We fly long survey and relief missions from ordinary runways, and our hired aircraft can't stay up overnight. We need an unarmed, uncrewed twin-boom aeroplane with two engines.

1. Quantity: 24 a year, at a middle price.
2. Take-off mass is at most 2,800 kg. It must carry up to 1,000 kg under the inner wing, on fittings that we supply. Fuel may be traded for load.
3. With the camera alone and full tanks it stays up for 24 hours.
4. It stands 2.5 g in flight at take-off mass.
5. If one engine stops, it flies home level. No single electrical fault may stop both engines.
6. It fits a hangar bay 22 m wide, 12 m long and 3.6 m high, complete with probes and antennas.
7. It lands at take-off mass with a sink rate of 2 m/s. Nothing but the wheels may touch the runway, even after the hardest landing on flat tyres. On the ground it mustn't tip over under a sideways load of half its weight.
8. It carries our survey camera: 45 kg, a 486 mm ball, held by four M8 bolts on a 270 mm square, with a free view ahead and below.
9. It carries our steered satellite terminal: 16 kg, with a 560 mm dish that needs a clear radio path upward.
10. All equipment runs on 28 V DC, as our ground carts do.
11. It is parked outdoors in rain and sea air.
12. Engines, pumps, control drives and landing legs must be exchangeable without cutting the structure. A damaged outer wing must be replaceable on the same aeroplane.
13. The builder is a metal and plastics works. It has sheet forming, cutting, machining, welding, bonding and woodworking, and it buys castings, forgings, extrusions, mouldings, gears and electronics. It has no laminating shop.

## Design

**What the mission asks of wing and engines**

I start with power. I assume a lift-to-drag ratio of 18 and a propeller efficiency of 0.8. At 2,800 kg and 51 m/s the drag is 27.5 kN / 18 = 1.5 kN, which takes about 97 kW at the shaft. Two bought turbocharged flat-fours of 100 kW therefore leave 3 kW if one stops, before the drag of its feathered propeller and the rudders. Span decides this. A 16 m wing would be easier to house, but its extra induced drag of about 250 N costs 16 kW more, and one engine would no longer do. A 22 m wing would fill the hangar bay. I take 20 m.

With the camera alone and full tanks, the mass is near 2,100 kg and the power near 64 kW. At 0.3 kg/kWh that is 19 kg an hour. Three tanks of about 290 l hold 630 kg, enough for some 33 hours on paper.

**Where the wheels, engines and tail go**

Legs under the 840 mm fuselage would stand about 0.7 m apart and tip at roughly 0.25 g sideways. I put each main leg in a boom instead, behind its engine. The booms lie 2 m off centre and the track is 3.95 m. With the centre of mass about 1.3 m up, it then tips only near 1 g. Engine, leg, fin and rudder thus form one unit per side, built on the bench. The tailplane joins the two fins.

The tanks sit in the fuselage at the wing, so that burning fuel shifts the balance little. Batteries and avionics go in the nose. The dish stands under a hump of 3.5 mm thermoformed ASA, because an aluminium cover would block its signal.

**A metal airframe**

Carbon sandwich would be lighter, but the builder can't lay it up. I use bonded, bolted and welded aluminium and accept the mass. Skins are 0.91 to 1.52 mm sheet stretched over punches. Ribs and frames are cut by laser, which needs no tool at 24 aeroplanes a year. The wing skins are 6061-T6, with bonded stringers in the centre section and in the upper flap and aileron bays; the other skins are 5052-H32, painted against the sea air. The wing tips are routed from spruce.

At 2.5 g half the wing lifts 34 kN, centred 4.35 m out: 149 kN m at the middle. The outer wing's own mass, some 145 kg centred 5.1 m out, takes off 18 kN m, and an engine with its propeller, 100 kg at 2 m, another 5. That leaves 126 kN m. The centre spar is a 7075-T6 extrusion with caps 100 wide and about 20 thick, 188 mm apart between centres. 126 kN m / (188 mm × 1,950 mm²) is about 344 MPa, against a yield near 500. Aircraft practice asks for 1.5 times that before it breaks, 516 MPa, and the alloy bears about 540. Without the relief it would be 610, and the caps would be too thin.

A one-piece spar would make an outer wing irreplaceable, so I splice it at 2.9 m. The moment there is 58 kN m after relief by the wing's own mass. Each outer cap has three layers of 60 × 8 mm, which end one after another as the load falls. At the root a cap carries 58 kN m / 182 mm = 320 kN, or about 275 MPa beside a countersunk screw. Two fork plates of 25.4 mm take this load to fitted M16 bolts. The worst bolt sees about 40 kN in double shear, 88 MPa on its 17 mm shank.

Half of a 5 kN tail load, 3.5 m behind the wheel bay, bends each boom by 8.8 kN m. The 50 × 110 × 3 keel alone would reach 340 MPa and yield. The bonded skin round it carries the load at under 40 MPa, so that bond is structural.

**Legs that clear the camera**

Each leg is an oil and nitrogen strut. A main strut has 159 mm of travel. A 2 m/s landing gives each main leg ½ × 1,400 kg × (2 m/s)² = 2.8 kJ, or a mean force of 17.6 kN over that travel. The 2 g design load is 27.5 kN. The orifice head that damps the stroke hangs on a screwed rod. Held only by thread and locking compound it could come loose, and the leg would lose its damping. So a 4 mm pin goes through each thread, at the head and where the rod enters the strut's plug.

The camera ball is the lowest fixed thing, 237 mm above the ground when parked empty. With all struts bottomed it sinks 109 mm, and flat tyres take at most 84 mm more. About 44 mm remain.

The legs fold aft on electric ball-screw jacks. Folded level, a main leg weighs on its pivot with about 24 kg m, or 240 N m. The jack's shortest arm is 63.5 mm, so its rated 5 kN gives 317 N m. With the leg down, a landing drag of 6.9 kN at the ground loads the jack with about 66 kN. An end lock for 80 would leave a factor of only 1.2, so it holds 100, which is 1.5 times the load. Cylinders, pistons and axles are turned from steel; heads, forks and collars are milled from 7075. At 72 legs a year I don't want forging dies.

**One hinge and one drive for every surface**

Flaps, ailerons and elevators share one hollow 6063 extrusion, 160 mm from hinge to edge. That makes 20 sawn lengths an aeroplane, enough to pay for a die. Long surfaces are split into spans between hinges, so that they follow the bending wing. The rudders taper, so they get pressed skins on a tube.

Every surface has the same 45 N m servo (70 N m peak). With a hinge-moment coefficient of 0.012 per degree, a rudder at 25° and 50 m/s needs about 37 N m, and a flap at 35° and 45 m/s about 39 N m. Above those speeds the flight computers reduce the travel with the square of the speed, so that the moment grows no further.

**Heat, fuel and current**

Each engine hangs on four rubber isolators from a welded steel mount. An aluminium firewall with a 0.46 mm stainless shield stands behind it, and a stainless roof keeps fire from the wing. Cooling air of 1.1 kg/s, warmed by 45 K, carries off 50 kW. A folded baffle leads it between the cylinders and through the cooler.

The front and rear tanks pump into the middle one, whose twin pump feeds both engines. The two halves of that pump hang on separate fused boards, and either nose board also keeps a computer and a radio alive. Each engine has its own generator and start battery.

Looms run over the tanks, through the ribs' holes and along the boom keels, tied to bonded posts. A leg's cable makes a loop behind its pivot, so that folding bends it gently.

**Building and reaching it**

The wing comes first, with its ribs, controls and lower skins. The fuselage and both booms are equipped on the bench and bolted up to the wing's hangers. Then come the tailplane and the looms and hoses that run through the wing, and last the remaining skins with the cowlings, propellers and covers. All welding near the tanks is finished before they go in.

The control surfaces' servos, the boards, pumps and splice bolts lie under screwed hatches and covers. Leg and jack shafts are drawn out through plugged holes in the skin. Skin edges are broken 0.2 mm by hand before painting.

**Check against the brief**

- 24 a year: the processes suit it; the hours per aeroplane must be added up to show it. Price: not costed; it needs those hours and the bought parts' prices.
- 2,800 kg with 1,000 kg of load: the mass is met only by leaving fuel out. Carrying the load is missed so far, as its fittings need holes in spar and skins to the buyer's bolt pattern, which he has yet to give. In the spar they must go through the web, clear of the caps, with hatches ahead of the spar and behind it to reach the bolts. I set 1,300 kg for the empty aeroplane, which leaves 500 kg of fuel. Adding up the aluminium gives nearer 1,490 kg, an estimate to be weighed; then only about 310 kg remain.
- 24 hours: about 33 on paper, to be flown.
- 2.5 g: the splice holds by hand calculation, the spar by only 5% on estimated masses: its sum must be redone with weighed parts, and its caps thickened if it fails. A load test must confirm the bonds.
- One engine out: to be tested, with no reserve at full mass. The 3 kW left give some 45 N of thrust; the drag of stopped propeller and rudders must be worked out, and if it is higher, stronger engines fitted. One generator gives 28 A against a mean load of 50 A; the two 40 Ah batteries cover the gap for about 3.6 hours. A longer way home needs 22 A of load switched off; which, is to be settled.
- Electrical faults: met by the layout of the circuits. The pump and boards are split, but a master switch with one circuit for both sides could still stop both engines by a fault in it. So its knob works two separate circuits, each for one engine's ignition and one pump half, with a cable and contactors of its own. If one fails, the other engine keeps its ignition and a pump half that can feed it.
- Hangar: met at 20.0 × 10.64 × 3.26 m in a bay of 22 × 12 × 3.6, probe and antennas included.
- 2 m/s landing: the struts and the jack locks meet it by calculation; drop test to follow. Runway clearance: met by calculation, with 44 mm under the camera and 5 mm under the brakes. These are 205 mm across, so with main rims of 200 only the crushed rubber of a flat tyre would keep them off the ground. The rims' flanges are therefore 215 mm across and touch first; the tyre's fit on them is to be checked. Tipping: met, about 1 g over the line from nose to main wheel, against 0.5.
- Camera: met, a 486 mm ball on four M8 bolts 270 mm apart, with a free view once the wheels are up. Satellite terminal: no metal lies above the dish, but the loss in 3.5 mm of ASA must be worked out for its frequency, which the buyer has to name. 28 V: met for all equipment. Feeding it from a ground cart is missed: an outside socket must be wired to the power unit, and the buyer has to say which plug his carts have.
- Rain and sea air: paint, drains and varnished boards; to be tested.
- Exchange of units: met for drives and legs. The front pump lifts out under the radome and the others through hatches, but their flanges are glued to the tanks and must get screws and a seal instead. Missed for engines: the air baffle is some 40 mm wider than the nacelle's mouth, and the turbocharger's outlet hangs some 40 mm below the mouth's lower edge. Where the baffle is to be split, and how an engine is then lifted out forwards over that edge, has to be worked out. Outer wing: it unbolts, but the bonded strap over the skin joint must be cut and renewed. That strap isn't drawn yet, and must be sized for the wing's twist.

One more weak spot remains. A stop from 38 m/s at full mass puts 1 MJ into each brake; if the disc took it all, it would heat by some 600 K, so the heat that reaches the tyre must be worked out before release, and then tested.

The model that follows doesn't have the load's holes and hatches, the wing's strap, the pumps' screws, the split baffle, the engines' way out over the mouth's edge or the cart's socket yet. The holes and the strap hold up its release; pump screws, baffle, way out and socket must be in before delivery.

design.py (build123d, millimetres) builds the pieces and their assembly, and ends with product, the parts list, where each made piece names the folder of its shop programs. Its other words: bodies: what moves as one, the first standing still; joins: how the copies of a body hold; joints: a tree, each at 0 in the pose drawn; stops: copies that meet at the end of a range; loops: pins that close a linkage; couples: gears, screws, belts and cables; rolls: how it runs on the floor; order: each copy with the way it comes from, and how far; show: about six seconds of the product at work; along: threaded on before the wire is fixed; carries: the load of its use; yearly: how many are made in a year; spec: the ratings, loads, sizes and flows of such a product; drives: what moves each axis; tools: tool points with their payload; balances: it walks, flies, swims or balances; harnesses: wires and cables with their ends, holds and runs, cut to length; tolerances: datums, sizes and fits that matter, by piece. Part 1 of 6:

FILE: design.py
"""Twin-boom, twin-engine long-endurance UAV, unarmed: airframe, gear, controls and civil systems.

x runs aft from the nose tip, y to the right wing, z up from the ground. Fuselage and wing pieces are drawn about this datum;
boom, engine and fin pieces about the same datum moved to the boom's centre plane.
"""

import math
from bisect import bisect
from functools import cache
from itertools import accumulate, pairwise

from build123d import *


LEFT, RIGHT = -1, 1
SIDES = (LEFT, RIGHT)
UPPER, LOWER = 1, -1
FAR = 3000  # reach of a cut that goes right through

# Design loads, at the take-off mass of 2800 kg: 2.5 g in flight; on the ground 2 g with a quarter of it as drag, or 1 g with half of it sideways.
# The full payload displaces some of the fuel; it hangs on the centre spar by a customer's fittings
PAYLOAD_KG, FUEL_KG, GRAVITY = 1000, 630, 9.81

SKIN, HEAVY_SKIN, LIGHT_SKIN, RADOME = 1.21, 1.52, 0.91, 3.5  # a skin's trimmed edges are broken 0.2 by hand before painting
DECK, WEB, PLATE, LUG, CAMERA_PLATE, JOINER, FORK_PLATE = 3.04, 4.76, 6.35, 9.53, 12.7, 19.05, 25.4
BOND, SEAL = 0.1, 0.4  # glue line; sealant under a cover
LAP = 18  # from a screw row to the edge of a cover, and to the edge of the skin under it

# Fuselage: x, half width, keel, crown, height of the widest line, fullness above and below it, roundness of the chine
FUSELAGE = (
    (0, 0, 1020, 1020, 1020, 2.0, 2.0, 0.6), (50, 105, 927, 1150, 1020, 2.0, 2.0, 0.5), (135, 178, 843, 1243, 1020, 2.0, 2.05, 0.4),
    (290, 260, 737, 1378, 1020, 2.05, 2.25, 0.45), (440, 312, 698, 1467, 1020, 2.1, 2.5, 0.6), (600, 349, 694, 1558, 1020, 2.1, 2.7, 0.8),
    (1045, 402, 694, 1742, 1035, 2.15, 3.0, 1), (1400, 417, 694, 1824, 1050, 2.2, 3.1, 1), (1780, 420, 694, 1854, 1060, 2.25, 3.2, 1),
    (2230, 420, 694, 1812, 1075, 2.3, 3.2, 1), (2700, 420, 694, 1708, 1090, 2.45, 3.2, 1), (3120, 420, 694, 1627, 1110, 2.7, 3.2, 1),
    (3450, 420, 694, 1588, 1120, 2.9, 3.2, 1), (3800, 420, 694, 1575, 1130, 3.0, 3.2, 1), (5400, 420, 694, 1574, 1130, 3.0, 3.2, 1),
    (5960, 414, 697, 1572, 1130, 3.0, 3.2, 1), (6600, 378, 735, 1528, 1125, 2.8, 2.9, 1), (7085, 325, 779, 1455, 1112, 2.5, 2.6, 1),
    (7676, 243, 850, 1330, 1090, 2.15, 2.15, 1), (7850, 184, 904, 1272, 1088, 2.0, 2.0, 1), (7940, 106, 982, 1193, 1087, 2.0, 2.0, 1),
    (7975, 0, 1087, 1087, 1087, 2.0, 2.0, 1))
BELLY = 694
HUMP_ROW = ((440, 1455), (1340, 1222), (2420, 1222), (3210, 1490), (3265, 1520), (3265, 1620))  # screw rows, seen from the side
CHIN_ROW = ((135, 1240), (1355, 1022), (1355, 690))
HUMP_JOINT_X, HUMP_SEAM = 2370, 0.18  # the hump is bonded from four shells that fit the router
CAP_X = 7676  # front edge of the tail cap
SCREW_PITCH = 105
# Frames
NOSE_FRAME_X, CHIN_FRAME_X, BAY_FRAME_X = 550, 1400, 1768
BULKHEAD_X = (2900, 3980, 5060, 6140)  # a fuel tank lies between each two
CRADLE_X = (3330, 4500, 5600)
TAIL_FRAME_X = (6900, 7640)
LONGERON, LONGERON_WALL = 30, 2
LOWER_LONGERON, UPPER_LONGERON = (215, 840), (352, 1160)  # y, z
TAIL_TUBE = (25, 1.5)  # diameter and wall, as for all round tubes
TAIL_LONGERON_AT = tuple(((s * 280, 1120 + k * 230), (s * 130, 1090 + k * 120)) for k in (LOWER, UPPER) for s in SIDES)  # y, z at both ends
ROOF_Z, FLOOR_Z = (z + LONGERON / 2 + BOND for _, z in (UPPER_LONGERON, LOWER_LONGERON))
LOOM_SLOT, CABLE_HOLE = (-168, 168, 1344, 1410, 30), 44  # over the tanks: y from, to, z from, to, corner
SIDE_WAY = (360, 1020)  # beside the tanks: y, z
TANK_L, TANK_W, TANK_H, TANK_R, TANK_WALL, TANK_Z = 1070, 620, 470, 70, 5, FLOOR_Z
TANK_PORT_X, TANK_PORT_D = -300, 100  # with the pump out, a hand hole
TANK_X = tuple((a + b) / 2 for a, b in pairwise(BULKHEAD_X))
DRAIN_X, DRAIN_D, DRAIN_L = 440, 12, 150  # for water, from a tank's floor to a hole in the belly
FUEL_FILLER_AT = (5510, 1566)  # on the right of the back
PUMP_HATCH = (5215, 5385, 85)  # over the rear pump: x from, to, half width

# Boom with its nacelle, in rows like the fuselage's
BOOM_Y = 2000
BOOM = (
    (3545, 0, 1275, 1275, 1275, 2.0, 2.0, 1), (3580, 138, 1140, 1412, 1275, 2.0, 2.0, 1), (3680, 232, 1092, 1472, 1272, 2.2, 2.2, 1),
    (3790, 295, 1052, 1518, 1268, 2.4, 2.4, 1), (3900, 328, 1020, 1549, 1262, 2.6, 2.6, 1), (4125, 348, 968, 1572, 1255, 2.9, 3.0, 1),
    (4420, 345, 939, 1572, 1250, 3.0, 3.5, 1), (4720, 330, 933, 1570, 1245, 3.0, 4.0, 1), (5060, 305, 933, 1548, 1230, 3.0, 4.0, 1),
    (5260, 290, 933, 1505, 1215, 3.0, 4.0, 1), (5480, 275, 933, 1478, 1205, 3.0, 4.0, 1), (5960, 245, 934, 1480, 1205, 2.8, 3.8, 1),
    (6400, 215, 980, 1492, 1236, 2.6, 3.0, 1), (7085, 178, 1073, 1517, 1295, 2.4, 2.5, 1), (7680, 152, 1167, 1541, 1354, 2.3, 2.3, 1),
    (8390, 124, 1274, 1570, 1422, 2.2, 2.2, 1), (8860, 106, 1345, 1590, 1468, 2.2, 2.2, 1), (9250, 78, 1385, 1618, 1502, 2.2, 2.2, 1),
    (9545, 40, 1411, 1636, 1524, 2.2, 2.2, 1), (9900, 5, 1430, 1650, 1540, 2.2, 2.2, 1))
NACELLE_FLOOR = 933
COWL_X, COWL_ROW_X = 3578, 3900
BOOM_JOINT_X, BOOM_END_X = 6680, 9545
HATCHES = ((4145, 4560, 1115, 1365), (4685, 5030, 1115, 1325))  # screw rows: x from, to, z from, to
HATCH_PITCH, HATCH_R, COWL_SCREWS = 29, 14, 22
# Two D-shaped doors in each nacelle
FILLER_AT, FILLER_D, FILLER_NECK, FILLER_L = ((4805, 1222), (5330, 1165)), 90, 25, 18
SERVICE_DOOR = (96, 82)
FIREWALL_X, BAY_END_X = 4640, 6000
FORMER_X = (BOOM_JOINT_X, 7400, 8100, 8800)
KEEL_W, KEEL_H, KEEL_WALL, KEEL_Z, KEEL_RISE = 50, 110, 3, 1237, 4.6  # beam inside the boom

# Wing: y, nose x and z, height of the middle and thickness at the spar, tail x and z
HALF_SPAN, SPAR_X = 10000, 4360
KINK_Y, JOINT_Y, TIP_Y, TIP_L = 2300, 2900, 9945, 42
WING = ((0, 4000, 1570, 1600, 210, 5260, 1525), (KINK_Y, 4000, 1570, 1600, 210, 5260, 1525),
        (JOINT_Y, 4000, 1570, 1600, 210, 5095, 1540), (TIP_Y, 4135, 1712, 1732, 92, 4750, 1703))
PANEL_Y = (JOINT_Y, 5830, 8760, TIP_Y)  # joints of the skins
INNER_FLAP_Y = (450, 1660)
RIB_Y = (JOINT_Y + PLATE / 2, 3855, 4875, PANEL_Y[1], 6785, 7805, PANEL_Y[2], TIP_Y - PLATE / 2)
NOSE_RIB_Y = (RIB_Y[0], RIB_Y[3], *RIB_Y[6:])
LIGHT_RIB_Y, LIGHT_NOSE_RIB_Y = (3380, 4365, 5350), (*RIB_Y[1:3], *RIB_Y[4:6])  # they steady the stringers
CENTRE_RIB_Y = (420, 1100, 1690)
DROOP = 7  # of the trailing edge
CAP_W, CAP_T, CAP_L = 60, 8, (5990, 4200, 2300)  # layers of the outer spar's caps
CAP_SINK = ((JOINT_Y, 0.8, 0.45), (TIP_Y, 0.8, 1.05))  # of the upper and the lower cap under the skin's crest, so that their edges meet it
CAP_START = JOINT_Y + 1
CAP_END = tuple(CAP_START + length + 2 for length in CAP_L)
WEB_Y, WEB_T = (JOINT_Y, CAP_END[2], CAP_END[1], TIP_Y), (LUG, WEB, WEB)  # the spar's web is joined where a layer ends
SPAR_ANGLE = (25, 2)  # leg and wall: it takes the web's shear into a cap at under 3 MPa of glue
# A cap's 320 kN at 2.5 g pass into the fork plates through glue and fourteen staggered M10 screws of grade 12.9, good for 580 kN
CAP_SCREWS, CAP_SCREW_HOLE, CAP_SINK_D, FORK_THREAD = tuple((35 + 45 * k, (-1) ** k) for k in range(14)), 10.2, 22.6, 24
BEAM_W, BEAM_CAP = 100, 20  # centre spar
THROAT_PLAY = 0.3  # between a rib and each of its caps, for the extrusion's scatter; filled with epoxy paste
FORK_L, FORK_END_H, FORK_Z, FORK_HOLE = 1400, 112, 1604, 17  # the splice carries 58 kN m at 2.5 g, on fitted bolts DIN 609 M16
FORK_HALF, FORK_MIDDLE = LUG / 2 + FORK_PLATE, (LUG + FORK_PLATE) / 2
FORK_BOLTS = tuple((side * y, z) for side in SIDES for y in (60, 150, 560, 650) for z in (-28, 28))
HANGER_X, HANGER_Z, HANGER_NOSE_X = (4660, 5008), 1345, 4090  # the fuselage's hangers reach forward under the spar
HANGER_BOLTS, HANGER_NOSE_BOLTS = (tuple((x, z) for x in xs for z in (1372, 1432)) for xs in ((4685, 4835, 4985), (4120, 4200)))
HANGER_HOLES = ((22, 90), (6, 90), (0, 70))  # for looms and hoses: how far under the middle of the rib, diameter
FITTED_HOLE = 11  # reamed for fitted bolts DIN 609 M10
CLEAT, CLEAT_WALL, CLEAT_L, CLEAT_BOLT, CLEAT_PITCH = 60, 8, 150, 40, 50  # bolts a hanger to the centre spar
STRIP_H, REAR_FLANGE, REAR_FLANGE_T = 14, 28, 2.4  # the torque of booms and fuselage enters the skins through strips and flanges
# Their places run from -1 at the wing's nose, through 0 at the spar, to 1 near the rear spar
STRINGER_W, STRINGER_H, STRINGER_LIP, STRINGER_T = 20, 28, 10, 1.2
STRINGER_BED = ((0, BOND), (KINK_Y, BOND), (PANEL_Y[1], 0.22), (PANEL_Y[2], 0.56))  # y, and the glue under them: thicker where the skin twists
CENTRE_STRINGERS = {UPPER: (-0.34, -0.19, 0.16, 0.28, 0.41, 0.55, 0.72), LOWER: (0.12, 0.36, 0.57)}
BAY_STRINGERS = ((-0.3, -0.15, 0.19, 0.36, 0.54, 0.72), (-0.22, 0.28, 0.58))  # upper skins, ahead of flap and aileron
SPLICE_HATCH_X, SPLICE_HATCH_Y = ((4150, 4275), (4445, 4570)), (2370, 2825)  # under the splice's bolts: an outer wing comes off
WING_HATCH, NOSE_HATCH = (4620, 4960, 140), (4150, 4285, 100)  # over boards, bolts and the middle pump: x from, to, half width

# Control surfaces share one hinge and one linkage. Their frame: x aft, y along the hinge, z to the horn's side
NOSE_R, SURFACE_CHORD, EDGE_T, SURFACE_WALL, SURFACE_WEB_X = 23, 160, 3.2, 2.4, 35
SHROUD, SPAR_GAP, KNEE = 14, 55, 62  # ahead of the hinge: the skin's edge, the rear spar, the start of the straight wedge
WEDGE = (NOSE_R - EDGE_T / 2) / SURFACE_CHORD
BRACKET_W, BRACKET_FOOT, BRACKET_R, BRACKET_PITCH = 15.88, 40, 14, 22
HINGE_PIN_D, HINGE_BUSH_D, BUSH_FLANGE, END_PLAY = 10, 14, 1.5, 0.5
JOINER_X, MID_PIN_L, DRIVE_PIN_X = (20, 145), 40, 60  # two pins couple two spans, which pull apart to free the middle hinge
HORN_Y = BRACKET_W + BUSH_FLANGE + END_PLAY
HORN_R, EYE_R, ROD_L, ROD_BUSH_D, ROD_BUSH_L = 50, 9, 135, 10, 8
SLOT_X, SLOT_Y = 185, 33  # for the crank and rod
SERVO_L, SERVO_W, SERVO_H, SERVO_Y = 100, 120, 44, 30
SERVO_REACH = ROD_L - SPAR_GAP - WEB  # from its foot to its shaft
SERVO_BOLTS, SERVO_NUT_HOLE = tuple((y, z) for y in (15, 105) for z in (-13, 13)), 6.4  # from the hatch's side, through the case, into clinch nuts
SERVO_HATCH_X, SERVO_HATCH_Y, RUDDER_HATCH_Y = (-256, -90), (44, 274), (70, 270)
KEY_HOLE_X, KEY_HOLE = -113, 50  # a plain hex key swings in a plugged hole beside each bracket's screws

# Tail. Fin: z, x of the leading edge
FIN_NOSE = ((1061, 9120), (1211, 9037), (1318, 8955), (1400, 8850), (1500, 8700), (1580, 8720), (1660, 8860), (1755, 8955),
            (1875, 9025), (2205, 9150), (2690, 9312), (2870, 9380))
FIN_FOOT, RUDDER_TOP, FIN_TOP, FIN_T = 1061, 2614, 2870, 84
FIN_TAIL_X = (9831, 10000)  # at the foot and the top
RUDDER_X, RUDDER_LEAN = 9576, 7  # the hinge at the fin's foot
RUDDER_START, RUDDER_L = 18, 1540  # along the hinge, over both brackets
FIN_SEAM = ((9290, 2724), (9370, 2700), (9560, 2688), (9800, 2710), (10010, 2710))
FIN_RIB_Z = (FIN_FOOT, 1950, 2300, RUDDER_TOP + 16, FIN_TOP - PLATE)  # undersides
RUDDER_TUBE = (40, 2)
FIN_SPAR, FIN_SPAR_WALL, FIN_SPAR_X, FIN_SPAR_LEAN, CAP_POST = 50, 5, 9290, 11.5, (40, 25)
FIN_SLOTS, FIN_SLOT = (9790, 9955), (5, 45)  # over the rudder
TAIL_Z, TAIL_NOSE_X, TAIL_SPAR_X, TAIL_END_X, TAIL_T, TAIL_SPAR, TAIL_SPAR_H, TAIL_SPAR_WALL = 2724, 9325, 9520, 9984, 77.5, 50, 75, 3
SADDLE_WALL, SADDLE_PLAY, SADDLE_TOE, SADDLE_TOP = 6, 0.3, 40, 20  # the tailplane's spar is pinned on each fin; 5 kN of lift bend it at 170 MPa at most
ELEVATOR_Y = (4, 1945)
TAIL_RIB_Y = (-1860, -1240, -620, 0, 620, 1240, 1860)

# Landing gear. A leg's frame has its origin on the pivot
NOSE_LEG, MAIN_LEG = (1940, 890), (4805, 1140)
WALL_Y = 177  # inner face of the bay walls
PIVOT_D, PIVOT_BUSH_D, PIVOT_FLANGE, PIVOT_HEAD, PIVOT_HOLLOW = 45, 52, 3, 60, (30, 295)
HEAD_W, HEAD_BOSS, HEAD_FOOT, SOCKET_Z, CROSS_BOLT_Z = 88, 40, -150, -70, -100
LEVER, LEVER_R, LEVER_W, JACK_PIN_D = (34, 126), 22, 24, 18
JACK_ANCHOR, CLEVIS_W = (600, 215), 45
SHAFT_HOLE = 66  # a leg's and its jack's shafts are drawn out through plugged holes in the skin on the door's side
JACK_L = math.dist(LEVER, JACK_ANCHOR)
CYLINDER_D, CYLINDER_SEAT, CYLINDER_BORE, GLAND_THREAD = 76, 70, 58, 60
GLAND_D, GLAND_FLANGE, GLAND_L, GLAND_THREAD_L = 84, 12, 105, 22
GLAND_NECK, GLAND_NECK_L, GLAND_CORD, MOUTH_D, MOUTH_L = 57, 3.4, 2.5, 61, 4  # the seal between gland and cylinder, squeezed 20%
PLUG_L, PLUG_SEAT, PLUG_SEAT_L = 70, 60, 42  # the plug's seal passes the cross holes in a wider bore
GLAND_KEY_R, GLAND_KEY, GLAND_LOCK_R = 35, (6, 7), 33  # holes for a pin spanner, and a set screw that locks the gland
PISTON_D, PISTON_HEAD, PISTON_BORE, SPIGOT_D, SAG = 50, 30, 36, 44, 35
ORIFICE_ROD, ORIFICE_THREAD, ORIFICE_H, ORIFICE_D, ORIFICE_R, ORIFICE_DIP = 12, 20, 14, 3, 12, 18
ORIFICE_PIN = 5  # from the plug's lower face to the dowel that locks the rod in it, on the oil's side of the seal
COLLAR_D, COLLAR_H, PISTON_COLLAR_D, PISTON_COLLAR_H, COLLAR_PIN = 88, 40, 72, 30, (10, 70)
LINK_X, LINK_R, LINK_W, LUG_W, LINK_PIN_D = 60, 11, 40, 20, 10
FORK_T, FORK_WAIST, CROWN_H, CROWN_BOSS = 62, 46, 40, 60
AXLE_D, AXLE_HEAD, AXLE_TUBE, PIVOT_TUBE = 40, 52, (48, 3.5), (52, 3)
BEARING_D, BEARING_W, CUP_GRIP, BEARING_PLAY = 68, 19, 0.05, 0.06  # tapered roller bearing 32008; a ground spacer sets its end play
WHEEL_W, WHEEL_WEB, WHEEL_BOLT_R, WHEEL_BOLTS = 50, 30, 43, 6  # of one half
TYRE_VALVE_D, TYRE_VALVE_IN, VALVE_NOTCH = 10, 11, (11.113, 5)  # the tube's valve lies in the wheel's split face
GEAR_MODULE, GEAR_TEETH, PINION_TEETH, GEAR_W, BACKLASH = 2, 54, 18, 16, 0.15
STEER_X = -GEAR_MODULE * (GEAR_TEETH + PINION_TEETH) / 2
STEER_SEAT, STEER_PLATE, STEER_RISE, STEER_BOLT_R, DOWEL_R = 74, 12.7, 8, 19, 39.5
STEER_PILOT, DOWEL_SEAT, DOWEL_DEPTH, KEY_W, KEYWAY_R = 22, 3.97, 10, 4, 7.8  # keyway DIN 6885 for a shaft of 12
BRAKE_D, BRAKE_W, DISC_D, DISC_T = 205, 30, 200, 16
NOSE_DOOR_X, MAIN_DOOR_X = (1875, 2890), (4715, 5962)
DOOR_HALF, DOOR_GAP, DOOR_CROWN = 144, 6, 6
DOOR_HINGE_Y, DOOR_HINGE_Z, DOOR_SHAFT_D, DOOR_DRIVE_X = 124, 24, 16, 180
SHOULDER_D, SHOULDER_L, DOOR_BUSH_D = 8, 10, 12  # shoulder screw ISO 7379

# Engine installation
MOUNT_Z, MOUNT_X, MOUNT_TUBE, ISOLATOR_L, ISOLATOR_AT, SHIELD = 1240, 4235, (22, 2), 30, 95, 0.46
ISOLATOR_D, ISOLATOR_HOLE, ISOLATOR_SLEEVE = 50, 26, (16, 2.5)  # a rubber on each side of the ring; the bolt clamps only the sleeve
FIRE_ROOF_X, FIRE_ROOF_Z = 3975, 1470  # stainless steel between the engine and the wing
# Cooling: 1.1 kg/s enter the cowling's inboard cheek, pass down between the cylinders or aft through the cooler, and leave by the vent, 45 K warmer
COWL_INLET, INLET_R = ((165, 1260), (285, 1260), (268, 1390), (190, 1480), (85, 1500), (80, 1425), (140, 1360)), 22  # y inboard, z
BAFFLE_X, BAFFLE_NOSE_X, BAFFLE_GAP, COOLER = 4110, 3625, 4, (-160, 160, 1372, 1450)
MOUNT_FEET, MOUNT_NODES, MOUNT_BOLT_Y, MOUNT_BOLT_Z = (170, 140), (135, 30), 163, (100, 188)
EXHAUST_AT, TAILPIPE, TAILPIPE_RUN, TAILPIPE_RISE = (4170, 0, 1037), (44, 2), (45, 75, 90, 370), 13  # run: straight, bend, its radius, straight
EXHAUST_BOLT_R = 38
TRAY_X, TRAY_Z, TRAY_LIP, TRAY_BOARD_X, ADAPTER_X = (4644, 5030), 1462, 52, 4795, 4910
START_BATTERY, START_BATTERY_XZ = (150, 110, 80), (4860, 1255)  # on the outer bay wall, behind the rear hatch
# Propeller
PROP_X, PROP_Z, PROP_R, BLADES, SHANK_D = 3465, 1275, 890, 3, 56
HUB_X, BACKPLATE_X, FLANGE_BOLT_R = 3423, 3553, 50.8  # flange: six M8 on a circle of 4 inches
PILOT_D, PILOT_L, DRIVE_LUG_D, DRIVE_LUG_L = 47, 12, 13, 8  # they reach into the hub, centre it and drive it
LUG_CLEARANCE, PILOT_LEAD_IN = 13.5, 0.5  # the pilot alone centres the backplate, which the hub clamps; the lugs pass through it
SPINNER_X = 3212
SPINNER_L, SPINNER = 355, ((20, 38), (300, 24), (1180, 11.5), (130, 0))  # arcs from the tip: radius, and the slope at which each ends
SPINNER_SLOT, SPINNER_SCREWS, SPINNER_THREAD = SHANK_D + 10, 6, 12
# Sensors and boards
CAMERA_X, CAMERA_Z, CAMERA_R, CAMERA_BASE_R, CAMERA_BOLT, CAMERA_FLANGE = 3593, 480, 243, 158, 135, 8
PROBE_X, PROBE_Z, PROBE_D = -640, 1395, 30
BACK_BLADE_X, WHIP_X, MAST_X, PUCK_X, FIN_BLADE_X, LIGHT_X = 3750, 1545, 7530, 5370, 9535, 4490
BEACON_X, BUTTON_X, BELLY_DRAIN_AT, BELLY_DRAIN_D = 6742, 7440, (2470, 215), 8
BOARD_L, BOARD_W, BOARD_R, BOARD_T, STANDOFF_L, BOARD_HOLES = 190, 110, 3, 1.6, 10, tuple((x, y) for x in (-89, 0, 89) for y in (-49, 49))
BOARD_INLET, BOARD_OUTLETS = (-76, 0), tuple((x, y) for y in (32, -32) for x in range(-55, 71, 25))
VOLTS, OUTLET_AMPS, FEEDER_AMPS, BOOM_AMPS = 28, 7, 20, 14


# ---------------------------------------------------------------- lines of the airframe


def sin(degrees):
    return math.sin(math.radians(degrees))


def cos(degrees):
    return math.cos(math.radians(degrees))


def tan(degrees):
    return math.tan(math.radians(degrees))


def spread(a, b, count):
    """count even steps from a to b, with both ends."""
    return [a + (b - a) * k / count for k in range(count + 1)]


def straight(rows, key):
    """The row at key, on straight lines between the given rows."""
    k = min(max(bisect([r[0] for r in rows], key) - 1, 0), len(rows) - 2)
    t = (key - rows[k][0]) / (rows[k + 1][0] - rows[k][0])
    return [a + (b - a) * t for a, b in zip(rows[k][1:], rows[k + 1][1:])]


@cache
def slopes(rows):
    rates = [[(v - u) / (b[0] - a[0]) for u, v in zip(a[1:], b[1:])] for a, b in pairwise(rows)]
    return [rates[0], *([2 * p * q / (p + q) if p * q > 0 else 0 for p, q in zip(a, b)] for a, b in pairwise(rates)), rates[-1]]


def faired(rows, key):
    """The row at key, on smooth curves that never overshoot the given rows."""
    k = min(max(bisect([r[0] for r in rows], key) - 1, 0), len(rows) - 2)
    h = rows[k + 1][0] - rows[k][0]
    t = (key - rows[k][0]) / h
    return [(1 + 2 * t) * (1 - t) ** 2 * a + t * (1 - t) ** 2 * h * p + t * t * (3 - 2 * t) * b + t * t * (t - 1) * h * q
            for a, b, p, q in zip(rows[k][1:], rows[k + 1][1:], *slopes(rows)[k:k + 2])]


def turn_at(body, x):
    """x as an angle, which closes both ends of a body round."""
    return math.acos(max(-1, min(1, 1 - 2 * (x - body[0][0]) / (body[-1][0] - body[0][0]))))


@cache
def control_rows(body, spans=40):
    """A body's rows at even steps of turn_at, as the control points of a fair curve."""
    rows = tuple((turn_at(body, r[0]), *r[1:]) for r in body)
    even = [faired(rows, t) for t in spread(0, math.pi, spans)]
    inner = [[(8 * b - a - c) / 6 for a, b, c in zip(*even[k - 1:k + 2])] for k in range(1, spans)]
    return [[2 * a - b for a, b in zip(even[0], inner[0])], even[0], *inner, even[-1], [2 * a - b for a, b in zip(even[-1], inner[-1])]]


@cache
def station(body, x):
    rows = control_rows(body)
    t = turn_at(body, x) / math.pi * (len(rows) - 3)
    k = min(int(t), len(rows) - 4)
    t -= k
    return [((1 - t) ** 3 * a + (3 * t ** 3 - 6 * t * t + 4) * b + (3 * t + 3 * t * t - 3 * t ** 3 + 1) * c + t ** 3 * d) / 6 for a, b, c, d in zip(*rows[k:k + 4])]


def stations(body, x0, x1):
    """Places for a loft's sections, closer together toward the body's ends."""
    t0, t1 = turn_at(body, x0), turn_at(body, x1)
    inner = [body[0][0] + (body[-1][0] - body[0][0]) * (1 - math.cos(t)) / 2 for t in spread(t0, t1, max(6, round((t1 - t0) * 28)))]
    return [x0, *inner[1:-1], x1]


def on_curve(corners, t):
    return tuple((1 - t) ** 3 * a + 3 * t * (1 - t) ** 2 * b + 3 * t * t * (1 - t) * c + t ** 3 * d for a, b, c, d in zip(*corners))


def heading(corners, t):
    return Vector(tuple((1 - t) ** 2 * (b - a) + 2 * t * (1 - t) * (c - b) + t * t * (d - c) for a, b, c, d in zip(*corners))).normalized()


def curve_through(corners, start, middle, end):
    """A cubic that begins and ends in the same directions as the given one, through three new points."""
    a, b = heading(corners, 0), heading(corners, 1)
    rest, across_both = (middle - (start + end) / 2) * 8 / 3, a.cross(b)
    first, last = (rest.cross(w).dot(across_both) / across_both.dot(across_both) for w in (b, a))
    return [tuple(p) for p in (start, start + a * first, end - b * last, end)]


def where(corners, axis, value):
    """The place on a cubic at which one coordinate has the value."""
    low, high, rising = 0, 1, corners[3][axis] > corners[0][axis]
    for _ in range(32):
        t = (low + high) / 2
        low, high = (t, high) if (on_curve(corners, t)[axis] < value) == rising else (low, t)
    return t


def quarter(body, x, way):
    """The right upper or lower quarter of a section as a cubic, from the widest line to the centre plane."""
    half, keel, crown, mid, above, below, chine = station(body, x)
    end, full = (crown, above) if way > 0 else (keel, below)
    pull = (0.5 ** (1 / full) - 0.5) * 8 / 3
    return (x, half, mid), (x, half, mid + (end - mid) * pull * chine), (x, half * pull, end), (x, 0, end)


def normal(body, x, way, t):
    lengthwise = Vector(on_curve(quarter(body, x + 0.2, way), t)) - Vector(on_curve(quarter(body, x - 0.2, way), t))
    return heading(quarter(body, x, way), t).cross(lengthwise).normalized() * way


@cache
def grown(body, x, way, out, tip=False):
    """That quarter, out outside the body. Toward a closed tip its plane moves out too."""
    corners = quarter(body, x, way)
    shift = out * sum(normal(body, x, w, t).X for w in (UPPER, LOWER) for t in (0, 0.5, 1)) / 6 if tip else 0
    points = [Vector(on_curve(corners, t)) + Vector(0, n.Y, n.Z) * ((out - shift * n.X) / (n.Y ** 2 + n.Z ** 2)) + Vector(shift, 0, 0) for t in (0, 0.5, 1) for n in [normal(body, x, way, t)]]
    return curve_through(corners, *points)


def half_width(body, x, z, out=0.0):
    corners = grown(body, x, UPPER if z > station(body, x)[3] else LOWER, out)
    return on_curve(corners, where(corners, 2, z))[1]


def height(body, x, y, way, out=0.0):
    """z of the upper or lower surface at y."""
    corners = grown(body, x, way, out)
    return on_curve(corners, where(corners, 1, abs(y)))[2]


def seat(body, x, z, side, out=0.0):
    """The plane that touches a body's side at x and z, lifted by out."""
    way = UPPER if z > station(body, x)[3] else LOWER
    t = where(quarter(body, x, way), 2, z)
    n = normal(body, x, way, t)
    p = Vector(on_curve(quarter(body, x, way), t)) + n * out
    n = Vector(n.X, side * n.Y, n.Z)
    return Plane((p.X, side * p.Y, p.Z), x_dir=Vector(1, 0, 0) - n * n.X, z_dir=n)


def half_ring(body, x, out, side, tip=False):
    """The two edges of half a section, from the keel to the crown."""
    return [Edge.make_bezier(*((px, side * py, pz) for px, py, pz in grown(body, x, way, out, tip)[::way])) for way in (LOWER, UPPER)]


def side_form(body, x0, x1, side, wall, out=0.0):
    """Sections of a side skin: for each, the edges of its outer and of its inner face."""
    return [(half_ring(body, x, out, side), half_ring(body, x, out - wall, side)) for x in stations(body, x0, x1)]


def strips(form):
    """The sections of a skin as faces."""
    return [Face(Wire([*outer, Edge.make_line(outer[-1] @ 1, inner[-1] @ 1), *inner[::-1], Edge.make_line(inner[0] @ 0, outer[0] @ 0)])) for outer, inner in form]


def core(body, x0, x1, out, tip=None):
    """The solid that lies out outside a body, between two stations; tip: the one at which it is closed."""
    mouth = x1 if tip == x0 else x0
    return Solid.make_loft([Wire([e for s in SIDES for e in half_ring(body, x, out, s, tip is not None and abs(x - tip) < 0.7 * abs(mouth - tip))]) for x in stations(body, x0, x1)])


def hull(outer, inner):
    """The wall between two solids that end in the same plane where it is open."""
    flat = lambda solid: [f for f in solid.faces() if f.geom_type == GeomType.PLANE]
    mouths = [(a, b) for a in flat(outer) for b in flat(inner) if abs((a.center() - b.center()).dot(a.normal_at())) < 1e-4]
    rims = [Face(a.outer_wire(), [b.outer_wire()]) for a, b in mouths]
    return Solid(Shell([f for f in (*outer.faces(), *inner.faces()) if not any(f.is_same(m) for pair in mouths for m in pair)] + rims)).fix()


def outline(plane, *runs):
    """A face on plane. Each run is a corner, or a list of points on a smooth curve."""
    edges, ends = [], []
    for run in runs:
        points = [plane.from_local_coords(p) for p in (run if isinstance(run, list) else [run])]
        if len(points) > 1:
            edges.append(Edge.make_spline(points))
        ends.append((points[0], points[-1]))
    edges += [Edge.make_line(a[1], b[0]) for a, b in zip(ends, ends[1:] + ends[:1]) if (a[1] - b[0]).length > 1e-6]
    return Face(Wire(edges))


def shifted(row, by):
    """A row of corners, moved to its left."""
    ways = [(Vector(b) - Vector(a)).normalized() for a, b in pairwise(row)]
    lefts = [Vector(-w.Y, w.X) for w in ways]
    moves = [lefts[0], *((a + b) / (1 + a.dot(b)) for a, b in pairwise(lefts)), lefts[-1]]
    return [(p[0] + m.X * by, p[1] + m.Y * by) for p, m in zip(row, moves)]


def aerofoil(nose, crest, knee, tail, way, out=0.0, rake=0.0):
    """One surface of a section as three cubics: nose to crest, crest to knee, and straight to the tail. rake: how fast the nose moves from section to section."""
    rise, reach, slope = crest[1] - nose[1], knee[0] - crest[0], (tail[1] - knee[1]) / (tail[0] - knee[0])
    front = [nose, (nose[0], nose[1] + 0.62 * rise), (nose[0] + 0.45 * (crest[0] - nose[0]), crest[1]), crest]
    if out:
        lefts = [heading(front, t).rotate(Axis.Z, 90 * way) for t in (0, 0.5, 1)]
        front = [p[:2] for p in curve_through(front, *(Vector(on_curve(front, t)) + n * out * math.hypot(1, rake * n.X * (1 - t)) for t, n in zip((0, 0.5, 1), lefts)))]
    lift = way * out * math.hypot(1, slope)
    middle = [front[-1], (crest[0] + reach / 3, front[-1][1]), (knee[0] - reach / 3, knee[1] + lift - slope * reach / 3), (knee[0], knee[1] + lift)]
    return front, middle, [(x, knee[1] + lift + slope * (x - knee[0])) for x in spread(knee[0], tail[0], 3)]


def level(runs, x):
    """The height of an aerofoil's surface at x."""
    corners = next((run for run in runs if x <= run[-1][0]), runs[-1])
    return on_curve(corners, where(corners, 0, x))[1]


def piece_of(runs, x0, x1, count=14):
    """Points on an aerofoil's surface from x0 to x1."""
    return [(x, level(runs, x)) for x in spread(x0, x1, count)]


def dotted(corners, count=12):
    return [on_curve(corners, t) for t in spread(0, 1, count)]


def wing_foil(y, way, out=0.0):
    nose_x, nose_z, mid, thick, tail_x, tail_z = straight(WING, abs(y))
    back = SURFACE_CHORD + KNEE
    knee = Vector(-back, way * (EDGE_T / 2 + WEDGE * back)).rotate(Axis.Z, -DROOP)
    return aerofoil((nose_x, nose_z), (SPAR_X, mid + way * thick / 2), (tail_x + knee.X, tail_z + knee.Y), (tail_x, tail_z + way * EDGE_T / 2), way, out)


def wing_hinge(y):
    tail_x, tail_z = straight(WING, abs(y))[4:]
    return Vector(tail_x - SURFACE_CHORD * cos(DROOP), y, tail_z + SURFACE_CHORD * sin(DROOP))


def tail_foil(way, out=0.0):
    back = SURFACE_CHORD + KNEE
    return aerofoil((TAIL_NOSE_X, TAIL_Z), (TAIL_SPAR_X, TAIL_Z + way * TAIL_T / 2), (TAIL_END_X - back, TAIL_Z + way * (EDGE_T / 2 + WEDGE * back)), (TAIL_END_X, TAIL_Z + way * EDGE_T / 2), way, out)


def rudder_hinge_x(z):
    return RUDDER_X + (z - FIN_FOOT) * tan(RUDDER_LEAN)


def fin_tail_x(z):
    return straight(((FIN_FOOT, FIN_TAIL_X[0]), (FIN_TOP, FIN_TAIL_X[1])), z)[0]


def fin_spar_x(z):
    return FIN_SPAR_X + (z - 1600) * tan(FIN_SPAR_LEAN)


def fin_foil(z, side, out=0.0):
    hinge, tail = rudder_hinge_x(z), fin_tail_x(z)
    knee = NOSE_R + (NOSE_R - EDGE_T / 2) * KNEE / (tail - hinge)
    rake = faired(FIN_NOSE, z + 0.5)[0] - faired(FIN_NOSE, z - 0.5)[0]
    crest = straight(((FIN_FOOT, FIN_SPAR_X - 30), (FIN_TOP, fin_spar_x(FIN_TOP))), z)[0]
    return aerofoil((faired(FIN_NOSE, z)[0], 0), (crest, side * FIN_T / 2), (hinge - KNEE, side * knee), (tail, side * EDGE_T / 2), side, out, rake)


def across(y):
    """The plane at y, with x and z as its coordinates."""
    return Plane.XZ.offset(-y)


def foil_form(planes, foil, wall):
    """Sections of an aerofoil skin; foil(place, out) gives one surface."""
    edges = lambda runs: [Edge.make_bezier(*runs[0]), Edge.make_bezier(*runs[1]), Edge.make_line(runs[2][0], runs[2][-1])]
    return [tuple(edges([[plane.from_local_coords(p) for p in run] for run in foil(place, out)]) for out in (0, -wall)) for place, plane in planes]


class Control:
    """Where a control surface hangs: from the drive end of its hinge, along it, with the horn on one side.
    It has so many spans between hinges that it follows the bending wing."""

    def __init__(self, name, start, end, aft, horn, travel, spans):
        self.name, self.travel = name, travel
        way = (Vector(end) - Vector(start)).normalized()
        x = (Vector(aft) - way * way.dot(Vector(aft))).normalized()
        z = x.cross(way) * math.copysign(1, x.cross(way).dot(Vector(horn)))
        self.plane = Plane(start, x_dir=x, z_dir=z)
        self.hand = round(self.plane.y_dir.dot(way))  # the surface runs along +y or -y of its frame
        self.along, self.length = way, (Vector(end) - Vector(start)).length
        pitch = (self.length - 2 * HORN_Y + JOINER) / spans
        self.span = pitch - JOINER - 2 * LUG
        self.middles = [HORN_Y - JOINER / 2 + k * pitch for k in range(1, spans)]
        self.brackets = [BRACKET_W / 2, *(y - BUSH_FLANGE / 2 for y in self.middles), self.length - BRACKET_W / 2]

    def point(self, x, y, z):
        return self.plane.from_local_coords((x, self.hand * y, z))

    def place(self, x=0, y=0, z=0, flip=1):
        """For a piece whose y runs along the hinge, away from the drive end (flip: toward it)."""
        return Location(Plane(self.point(x, y, z), x_dir=self.plane.x_dir, z_dir=self.plane.z_dir * self.hand * flip))


def wing_control(name, side, y0, y1, travel, spans):
    start, way = wing_hinge(side * y0), (wing_hinge(side * y1) - wing_hinge(side * y0)).normalized()
    return Control(name, start, start + way * (y1 - y0), (cos(DROOP), 0, -sin(DROOP)), (0, 0, 1), travel, spans)


def rudder_point(side, distance):
    return Vector(RUDDER_X + distance * sin(RUDDER_LEAN), side * BOOM_Y, FIN_FOOT + distance * cos(RUDDER_LEAN))


NAMED = ((LEFT, "left"), (RIGHT, "right"))
END_GAP = 12  # from a rib to the hinge bracket beside it
INNER_FLAPS = [wing_control(f"{word} inner flap", s, *INNER_FLAP_Y, (0, 35), 2) for s, word in NAMED]
OUTER_FLAPS = [wing_control(f"{word} outer flap", s, PANEL_Y[0] + END_GAP, PANEL_Y[1] - END_GAP / 2, (0, 35), 3) for s, word in NAMED]
AILERONS = [wing_control(f"{word} aileron", s, PANEL_Y[1] + END_GAP, PANEL_Y[2] - END_GAP / 2, (-20, 20), 3) for s, word in NAMED]
ELEVATORS = [Control(f"{word} elevator", *((TAIL_END_X - SURFACE_CHORD, s * y, TAIL_Z) for y in ELEVATOR_Y), (1, 0, 0), (0, 0, 1), (-25, 15), 2) for s, word in NAMED]
RUDDERS = [Control(f"{word} rudder", rudder_point(s, RUDDER_START + RUDDER_L), rudder_point(s, RUDDER_START), (1, 0, 0), (0, -s, 0), (-25, 25), 1) for s, word in NAMED]


@cache
def row_of_screws(body, row, side, out, pitch=SCREW_PITCH):
    """Seats at even steps along a row, measured on the surface; none on the centre line."""
    seats = []
    for a, b in pairwise(row):
        fine = [(x, y, z) for x, z in zip(spread(a[0], b[0], 80), spread(a[1], b[1], 80)) if (y := half_width(body, x, z)) > 30]
        if len(fine) > 1:
            run = [0, *accumulate(math.dist(p, q) for p, q in pairwise(fine))]
            steps = spread(0, run[-1], max(1, round(run[-1] / pitch)))[bool(seats):]
            seats += [straight([(s, p[0], p[2]) for s, p in zip(run, fine)], s) for s in steps]
    return [seat(body, x, z, side, out) for x, z in seats]


def hump_screws(side, out=0.0):
    return row_of_screws(FUSELAGE, HUMP_ROW, side, out)


def chin_screws(side, out=0.0):
    return row_of_screws(FUSELAGE, CHIN_ROW, side, out)


def ring_of_screws(body, x, side, out, count):
    girth = Wire(half_ring(body, x, 0, RIGHT))
    return [seat(body, x, (girth @ t).Z, side, out) for t in spread(0, 1, 2 * count)[1::2]]


def cowl_screws(side, out=0.0):
    return ring_of_screws(BOOM, COWL_ROW_X, side, out, COWL_SCREWS)


def hatch_screws(hatch, side, out=0.0):
    x0, x1, z0, z1 = hatch
    return row_of_screws(BOOM, ((x0, z0), (x1, z0), (x1, z1), (x0, z1), (x0, z0)), side, out, HATCH_PITCH)[:-1]


NUT_HOLE, SCREW_HOLE = 5.4, 5.0  # covers are held by M4 screws in clinch nuts


def pierce(seats, diameter, reach=8):
    """Holes square to a skin, in the part that is being built."""
    if seats:
        add([Solid.make_cylinder(diameter / 2, 2 * reach, s.offset(-reach)) for s in seats], mode=Mode.SUBTRACT)


def through(face, mode=Mode.SUBTRACT):
    """A cut right through the part that is being built."""
    extrude(face.moved(Location(face.normal_at() * -FAR)), 2 * FAR, dir=face.normal_at(), mode=mode)


def window(plane, u0, u1, v0, v1, radius=0):
    with BuildSketch(plane) as sketch:
        with Locations(((u0 + u1) / 2, (v0 + v1) / 2)):
            RectangleRounded(abs(u1 - u0), abs(v1 - v0), radius) if radius else Rectangle(abs(u1 - u0), abs(v1 - v0))
    return sketch.sketch.face()


def disc(plane, u, v, diameter):
    with BuildSketch(plane) as sketch:
        with Locations((u, v)):
            Circle(diameter / 2)
    return sketch.sketch.face()


class Surface:
    """One face of the wing, the tailplane or a fin. foil(place, out): its section at a y or z; way: where it looks."""

    def __init__(self, foil, way):
        self.foil, self.way = foil, Vector(way)
        self.plane, self.view = (across, Plane.XY) if self.way.Z else (Plane.XY.offset, Plane.XZ)

    def flat(self, point):
        return point.X, point.Y if self.way.Z else point.Z

    def seat(self, x, place, out=0.0):
        on = lambda x, place: self.plane(place).from_local_coords((x, level(self.foil(place, 0), x)))
        n = (on(x + 1, place) - on(x - 1, place)).cross(on(x, place + 1) - on(x, place - 1)).normalized()
        n *= math.copysign(1, n.dot(self.way))
        return Plane(on(x, place) + n * out, x_dir=Vector(1, 0, 0) - n * n.X, z_dir=n)

    def key_holes(self, control):
        """Each is moved off the rib that stands beside its bracket."""
        shifts = [*(math.copysign(8, control.length / 2 - y) for y in control.middles), -22]
        return [self.seat(*self.flat(control.point(KEY_HOLE_X, y + shift, 0))) for y, shift in zip(control.brackets[1:], shifts)]

    def servo_access(self, control):
        ends = RUDDER_HATCH_Y if control in RUDDERS else SERVO_HATCH_Y
        x0, x1 = (round(min(control.point(x, y, 0).X for y in ends)) for x in (x - (REAR_FLANGE - WEB) * (control in INNER_FLAPS) for x in SERVO_HATCH_X))
        return Access(self, x0, x1, *sorted(round(self.flat(control.point(0, y, 0))[1]) for y in ends))


class Access:
    """An opening in a surface, from x0 to x1 and between two places, with the cover that is screwed over it."""

    def __init__(self, surface, x0, x1, low, high, gaps=2):
        self.surface, self.box, self.gaps = surface, (x0, x1, low, high), gaps

    def edges(self, by):
        return [edge + k * by for edge, k in zip(self.box, 2 * SIDES)]

    def outline(self, by=0):
        return window(self.surface.view, *self.edges(by), HATCH_R)

    def screws(self, out=0.0):
        x0, x1, low, high = self.edges(LAP)
        rows = spread(low, high, self.gaps)
        return [self.surface.seat(x, place, out) for k, x in enumerate(spread(x0, x1, 2)) for place in (rows if k != 1 else (low, high))]

    def form(self):
        return foil_form([(place, self.surface.plane(place)) for place in self.edges(3 * LAP)[2:]], lambda place, out: self.surface.foil(place, out + SEAL + SKIN), SKIN)


WING_FACE = {way: Surface(lambda y, out, way=way: wing_foil(y, way, out), (0, 0, way)) for way in (UPPER, LOWER)}
TAIL_UNDERSIDE = Surface(lambda y, out: tail_foil(LOWER, out), (0, 0, LOWER))
FIN_FACE = {side: Surface(lambda z, out, side=side: fin_foil(z, side, out), (0, side, 0)) for side in SIDES}
SERVO_FACE = {control: face for controls, faces in ((INNER_FLAPS + OUTER_FLAPS + AILERONS, 6 * [WING_FACE[LOWER]]), (ELEVATORS, 2 * [TAIL_UNDERSIDE]), (RUDDERS, (FIN_FACE[RIGHT], FIN_FACE[LEFT])))
              for control, face in zip(controls, faces)}
SERVO_ACCESS = {control: face.servo_access(control) for control, face in SERVO_FACE.items()}
WING_ACCESS = {y: Access(WING_FACE[UPPER], *WING_HATCH[:2], y - WING_HATCH[2], y + WING_HATCH[2], 3) for y in (-BOOM_Y, 0, BOOM_Y)}  # no screw on the middle seam
NOSE_ACCESS = Access(WING_FACE[UPPER], *NOSE_HATCH[:2], -NOSE_HATCH[2], NOSE_HATCH[2], 3)
SPLICE_ACCESS = {side: [Access(WING_FACE[LOWER], *xs, *sorted(side * y for y in SPLICE_HATCH_Y), 6) for xs in SPLICE_HATCH_X] for side in SIDES}


def service_holes(control):
    """Cuts the ways to a control surface's servo and brackets into the skin that is being built."""
    through(SERVO_ACCESS[control].outline())
    pierce(SERVO_ACCESS[control].screws(), NUT_HOLE)
    face = SERVO_FACE[control]
    holes(face.view, [face.flat(s.origin) for s in face.key_holes(control)], KEY_HOLE)


# ---------------------------------------------------------------- skins and covers


def saddle(x1):
    """Room for the wing on a body's back, seen from the side."""
    front, middle, wedge = wing_foil(0, LOWER, 1)
    return outline(Plane.XZ, (front[0][0], 1800), dotted(front), dotted(middle), (x1, level([front, middle, wedge], x1)), (x1, 1800))


def opening(body, x0, x1, half, way, wall):
    """An opening in a body's keel or crown, seen from the side."""
    edge = [(x, height(body, x, half, way, -wall)) for x in spread(x0, x1, 10)]
    return outline(Plane.XZ, edge, *((x, edge[0][1] + way * 100) for x in (x1, x0)))


def bay_opening(body, door):
    return opening(body, door[0] - DOOR_GAP, door[1] + DOOR_GAP, DOOR_HALF + DOOR_GAP, LOWER, HEAVY_SKIN)


def hump_outline(by):
    row = shifted(HUMP_ROW, by)
    return outline(Plane.XZ, (row[0][0] - 900, straight(row[:2], row[0][0] - 900)[0]), *row[1:-1], (row[-1][0], 2000), (row[0][0] - 900, 2000))


def chin_outline(by):
    row = shifted(CHIN_ROW, by)
    return outline(Plane.XZ, (-100, straight(row[:2], -100)[0]), row[1], (row[1][0], 600), (-100, 600))


FUSELAGE_SKINS = ((90, BULKHEAD_X[0]), (BULKHEAD_X[0], BULKHEAD_X[2]), (BULKHEAD_X[2], CAP_X + 2 * LAP))  # joints


def fuselage_form(number, side):
    return side_form(FUSELAGE, *FUSELAGE_SKINS[number], side, HEAVY_SKIN)


def skin_screws(number, side):
    x0, x1 = FUSELAGE_SKINS[number]
    return [s for s in hump_screws(side) + chin_screws(side) if x0 < s.origin.X < x1]


FEED_Y, FEED_D = 22, 20  # an antenna's socket reaches through the right skin


def crown_seat(body, x, way, out=0.0):
    """The plane that touches a body's crown or keel."""
    n = normal(body, x, way, 1)
    return Plane(Vector(x, 0, height(body, x, 0, way)) + n * out, x_dir=Vector(1, 0, 0) - n * n.X, z_dir=n)


def beside(top):
    return top.shift_origin(top.origin + Vector(0, FEED_Y, 0))


def feed_holes(number, side):
    """For antennas, beacon, mast and the tanks' drains."""
    x0, x1 = FUSELAGE_SKINS[number]
    spots = ((WHIP_X, LOWER), (BACK_BLADE_X, UPPER), (BEACON_X, UPPER), (MAST_X, LOWER), *((x + DRAIN_X, LOWER) for x in TANK_X))
    return [beside(crown_seat(FUSELAGE, x, way)) for x, way in spots if side > 0 and x0 < x < x1]


def belly_drain(side, out=0.0):
    x, y = BELLY_DRAIN_AT
    return [seat(FUSELAGE, x, height(FUSELAGE, x, y, LOWER), side, out)] if side < 0 else []


def shaft_spots(leg):
    """Where a leg and its jack turn, as x, z."""
    return [leg, (leg[0] + JACK_ANCHOR[0], leg[1] + JACK_ANCHOR[1])]


def nose_skin(side):
    with BuildPart() as skin:
        loft(strips(fuselage_form(0, side)))
        through(hump_outline(LAP))
        through(chin_outline(-LAP))
        through(bay_opening(FUSELAGE, NOSE_DOOR_X))
        through(window(Plane.XZ, 200, 348, PROBE_Z - PROBE_D / 2 - 2, PROBE_Z + PROBE_D / 2 + 20))
        holes(Plane.XZ, shaft_spots(NOSE_LEG) * (side > 0), SHAFT_HOLE)
        pierce(feed_holes(0, side), FEED_D)
        pierce(belly_drain(side), BELLY_DRAIN_D)
        pierce(skin_screws(0, side), NUT_HOLE)
    return skin.part


def mid_skin(side):
    with BuildPart() as skin:
        loft(strips(fuselage_form(1, side)))
        through(hump_outline(LAP))
        through(saddle(BULKHEAD_X[2] + 10))
        through(opening(FUSELAGE, CAMERA_X - CAMERA_BASE_R - 3, CAMERA_X + CAMERA_BASE_R + 3, CAMERA_BASE_R + 3, LOWER, HEAVY_SKIN))
        pierce(feed_holes(1, side), FEED_D)
        pierce(skin_screws(1, side), NUT_HOLE)
    return skin.part


def fuel_filler(side, out=0.0):
    return [seat(FUSELAGE, *FUEL_FILLER_AT, side, out)] if side > 0 else []


def pump_hatch_screws(side, out=0.0):
    x0, x1, half = PUMP_HATCH
    return [seat(FUSELAGE, x, height(FUSELAGE, x, half + LAP, UPPER), side, out) for x in spread(x0 - LAP, x1 + LAP, 2)]


def pump_hatch_form():
    crown = lambda x, out: [Edge.make_bezier(*((px, side * py, pz) for px, py, pz in grown(FUSELAGE, x, UPPER, out)[::-side])) for side in SIDES]
    return [(crown(x, SEAL + SKIN), crown(x, SEAL)) for x in (PUMP_HATCH[0] - 3 * LAP, PUMP_HATCH[1] + 3 * LAP)]


def make_pump_hatch():
    (x0, x1, half), by = PUMP_HATCH, 2 * LAP - 4
    with BuildPart() as lid:
        loft(strips(pump_hatch_form()), ruled=True)
        through(window(Plane.XY, x0 - by, x1 + by, -half - by, half + by, HATCH_R), Mode.INTERSECT)
        pierce([s for side in SIDES for s in pump_hatch_screws(side)], SCREW_HOLE)
    return lid.part


def aft_skin(side):
    with BuildPart() as skin:
        loft(strips(fuselage_form(2, side)))
        through(opening(FUSELAGE, *PUMP_HATCH, UPPER, HEAVY_SKIN))
        pierce(pump_hatch_screws(side), NUT_HOLE)
        pierce(feed_holes(2, side), FEED_D)
        pierce(fuel_filler(side), FILLER_NECK)
    return skin.part

HUMP_X = ((HUMP_ROW[0][0] - 120, HUMP_JOINT_X - HUMP_SEAM / 2), (HUMP_JOINT_X + HUMP_SEAM / 2, HUMP_ROW[-1][0] + 80))


def hump_holes(number, side):
    return [s for s in hump_screws(side, SEAL + RADOME) if HUMP_X[number][0] < s.origin.X < HUMP_X[number][1]]


def hump_cover(number, side):
    """A quarter of the radome over the satellite dish."""
    with BuildPart() as cover:
        loft(strips(side_form(FUSELAGE, *HUMP_X[number], side, RADOME, SEAL + RADOME)))
        split(bisect_by=across(side * HUMP_SEAM / 2), keep=Keep.TOP if side < 0 else Keep.BOTTOM)
        through(hump_outline(-LAP), Mode.INTERSECT)
        pierce(hump_holes(number, side), SCREW_HOLE)
    return cover.part


def chin_core(out):
    return core(FUSELAGE, 0.6, CHIN_ROW[-1][0] + 80, out, tip=0.6)


def chin_cover(side):
    """Half of the cover under the nose."""
    with BuildPart() as cover:
        add(hull(chin_core(SEAL + SKIN), chin_core(SEAL)))
        split(bisect_by=across(side * BOND), keep=Keep.TOP if side < 0 else Keep.BOTTOM)
        through(chin_outline(LAP), Mode.INTERSECT)
        pierce(chin_screws(side), SCREW_HOLE)
    return cover.part


def cap_core(out, x0=CAP_X):
    return core(FUSELAGE, x0, FUSELAGE[-1][0] - 0.6, out, tip=FUSELAGE[-1][0] - 0.6)


def make_tail_cap():
    with BuildPart() as cap:
        add(hull(cap_core(2 * BOND + SKIN), cap_core(2 * BOND)))
    return cap.part


def cowl_core(out, x0=COWL_X, x1=COWL_ROW_X + LAP):
    return core(BOOM, x0, x1, out)


def cowl_inlet(side):
    """The inlet of one side's cowling, seen from ahead."""
    with BuildSketch(Plane.YZ.offset(COWL_X)) as inlet:
        Polygon(*[(-side * y, z) for y, z in COWL_INLET][::-side], align=None)
        fillet(inlet.vertices(), INLET_R)
    return inlet.sketch.face()


def cowling(side):
    with BuildPart() as cowl:
        add(hull(cowl_core(SEAL + SKIN), cowl_core(SEAL)))
        extrude(cowl_inlet(side), COWL_ROW_X - COWL_X, dir=(1, 0, 0), mode=Mode.SUBTRACT)
        pierce([s for k in SIDES for s in cowl_screws(k)], SCREW_HOLE)
    return cowl.part


def nacelle_form(side):
    return side_form(BOOM, COWL_ROW_X - LAP, BOOM_JOINT_X, side, HEAVY_SKIN)


def hatch_opening(hatch, by):
    x0, x1, z0, z1 = hatch
    return window(Plane.XZ, x0 - by, x1 + by, z0 - by, z1 + by, HATCH_R)


VENT, VENT_R = (4250, 4590, 1040, 1180), 30  # the tailpipe and the cooling air leave on the inboard side


def puck_holes(side):
    return [beside(crown_seat(BOOM, PUCK_X, UPPER))] if side > 0 else []


def nacelle_skin(side, outboard):
    with BuildPart() as skin:
        loft(strips(nacelle_form(side)))
        through(saddle(WING[0][5]))
        through(bay_opening(BOOM, MAIN_DOOR_X))
        pierce(cowl_screws(side), NUT_HOLE)
        pierce(puck_holes(side), FEED_D)
        if outboard:
            for hatch in HATCHES:
                through(hatch_opening(hatch, -LAP))
                pierce(hatch_screws(hatch, side), NUT_HOLE)
            pierce([seat(BOOM, *FILLER_AT[1], side)], FILLER_NECK, 12)
        else:
            through(window(Plane.XZ, *VENT, VENT_R))
            holes(Plane.XZ, shaft_spots(MAIN_LEG), SHAFT_HOLE)
    return skin.part


def hatch_form(number, side):
    x0, x1 = HATCHES[number][:2]
    return side_form(BOOM, x0 - 2 * LAP, x1 + 2 * LAP, side, SKIN, SEAL + SKIN)


def hatch(number, side):
    with BuildPart() as lid:
        loft(strips(hatch_form(number, side)))
        through(hatch_opening(HATCHES[number], LAP - 4), Mode.INTERSECT)
        pierce(hatch_screws(HATCHES[number], side), SCREW_HOLE)
        if number:
            pierce([seat(BOOM, *FILLER_AT[0], side)], FILLER_NECK, 12)
    return lid.part


def boom_form(side):
    return side_form(BOOM, BOOM_JOINT_X, BOOM_END_X, side, HEAVY_SKIN)


def boom_skin(side):
    with BuildPart() as skin:
        loft(strips(boom_form(side)))
        through(opening(BOOM, FIN_SPAR_X - 40, FIN_SPAR_X + 130, FIN_SPAR / 2 + 3, UPPER, HEAVY_SKIN))  # for the fin's spar and cables
    return skin.part


def wing_form(ys, way, side):
    return foil_form([(y, across(side * y)) for y in ys], lambda y, out: wing_foil(y, way, out), SKIN)


def cove(control, face, y0, y1):
    """Cuts the room for a control surface out of the skin that is being built; face is 1 on the horn's side, where the linkage comes through."""
    spots = [(-SHROUD, y0), (400, y0), (400, y1), (-SHROUD, y1)]
    if face > 0:
        spots = [(-SLOT_X, SLOT_Y), (-SLOT_X, y0), *spots[1:], (-SHROUD, SLOT_Y)]
    flat = Plane.XY if abs(control.plane.z_dir.Z) > 0.5 else Plane.XZ
    points = [control.point(x, y, face * NOSE_R) for x, y in spots]
    through(outline(flat, *((p.X, p.Y if flat == Plane.XY else p.Z) for p in points)))


CENTRE_Y = (0, KINK_Y, JOINT_Y)
HANGER_WINDOW = (FIREWALL_X + 6, HANGER_X[1] + 6, WALL_Y + PLATE + LUG + 3)  # behind the firewall


def access_cover(access):
    with BuildPart() as lid:
        loft(strips(access.form()), ruled=True)
        through(access.outline(2 * LAP - 4), Mode.INTERSECT)
        pierce(access.screws(), SCREW_HOLE)
    return lid.part


def top_accesses(side):
    return WING_ACCESS[side * BOOM_Y], WING_ACCESS[0], NOSE_ACCESS


def top_screws(side):
    return [s for access in top_accesses(side) for s in access.screws() if s.origin.Y * side > 0]


def centre_skin(way, side):
    with BuildPart() as skin:
        loft(strips(wing_form(CENTRE_Y, way, side)), ruled=True)
        flap = INNER_FLAPS[side > 0]
        cove(flap, way, -4, flap.length + 4)
        underside = wing_foil(0, way, -SKIN - 1.5 if way > 0 else 1.5)  # where the trailing edge runs into the fuselage's back
        xs = spread(BULKHEAD_X[2] + (30 if way > 0 else -8), WING[0][5] + 5, 10)
        edge = [(x, side * (half_width(FUSELAGE, x, level(underside, x)) + 3)) for x in xs]
        through(outline(Plane.XY, (xs[0] - 32 * (way > 0), -side * 5), edge, (xs[-1], -side * 5)))
        if way < 0:
            x0, x1, half = HANGER_WINDOW
            through(window(Plane.XY, HANGER_NOSE_X - 10, xs[0] + 1, -half, half))
            through(window(Plane.XY, x0, x1, side * BOOM_Y - half, side * BOOM_Y + half, 2))
            service_holes(flap)
            for access in SPLICE_ACCESS[side]:
                through(access.outline())
                pierce(access.screws(), NUT_HOLE)
        else:
            for access in top_accesses(side):
                through(access.outline())
            pierce(top_screws(side), NUT_HOLE)
    return skin.part


def outer_skin(number, way, side):
    with BuildPart() as skin:
        loft(strips(wing_form(PANEL_Y[number:number + 2], way, side)), ruled=True)
        if number < 2:
            control = (OUTER_FLAPS, AILERONS)[number][side > 0]
            cove(control, way, -60, control.length + 60)
            if way < 0:
                service_holes(control)
    return skin.part


def tip_section(turn):
    """Points round the wing tip, which narrows as an arc turns, up to TIP_TURN; and their distance from its root."""
    nose_x, tail_x = straight(WING, TIP_Y)[::4]
    faces = lambda x: [level(wing_foil(TIP_Y, way), x) for way in (UPPER, LOWER)]
    runs = [[], []]
    for x in (nose_x + (tail_x - nose_x) * (1 - cos(a)) / 2 for a in spread(0, 180, 24)):
        drawn_in = x + (1 - cos(turn)) * 0.2 * (SPAR_X + 60 - x)
        (a, b), middle = faces(x), sum(faces(drawn_in)) / 2
        for run, way in zip(runs, (UPPER, LOWER)):
            run.append((drawn_in, middle + way * max(cos(turn) * (a - b), min(a - b, EDGE_T)) / 2))
    return runs[0][::-1] + runs[1][1:], TIP_L * sin(turn) / sin(TIP_TURN)


TIP_TURN, LIGHT_HOLE = 66, 22
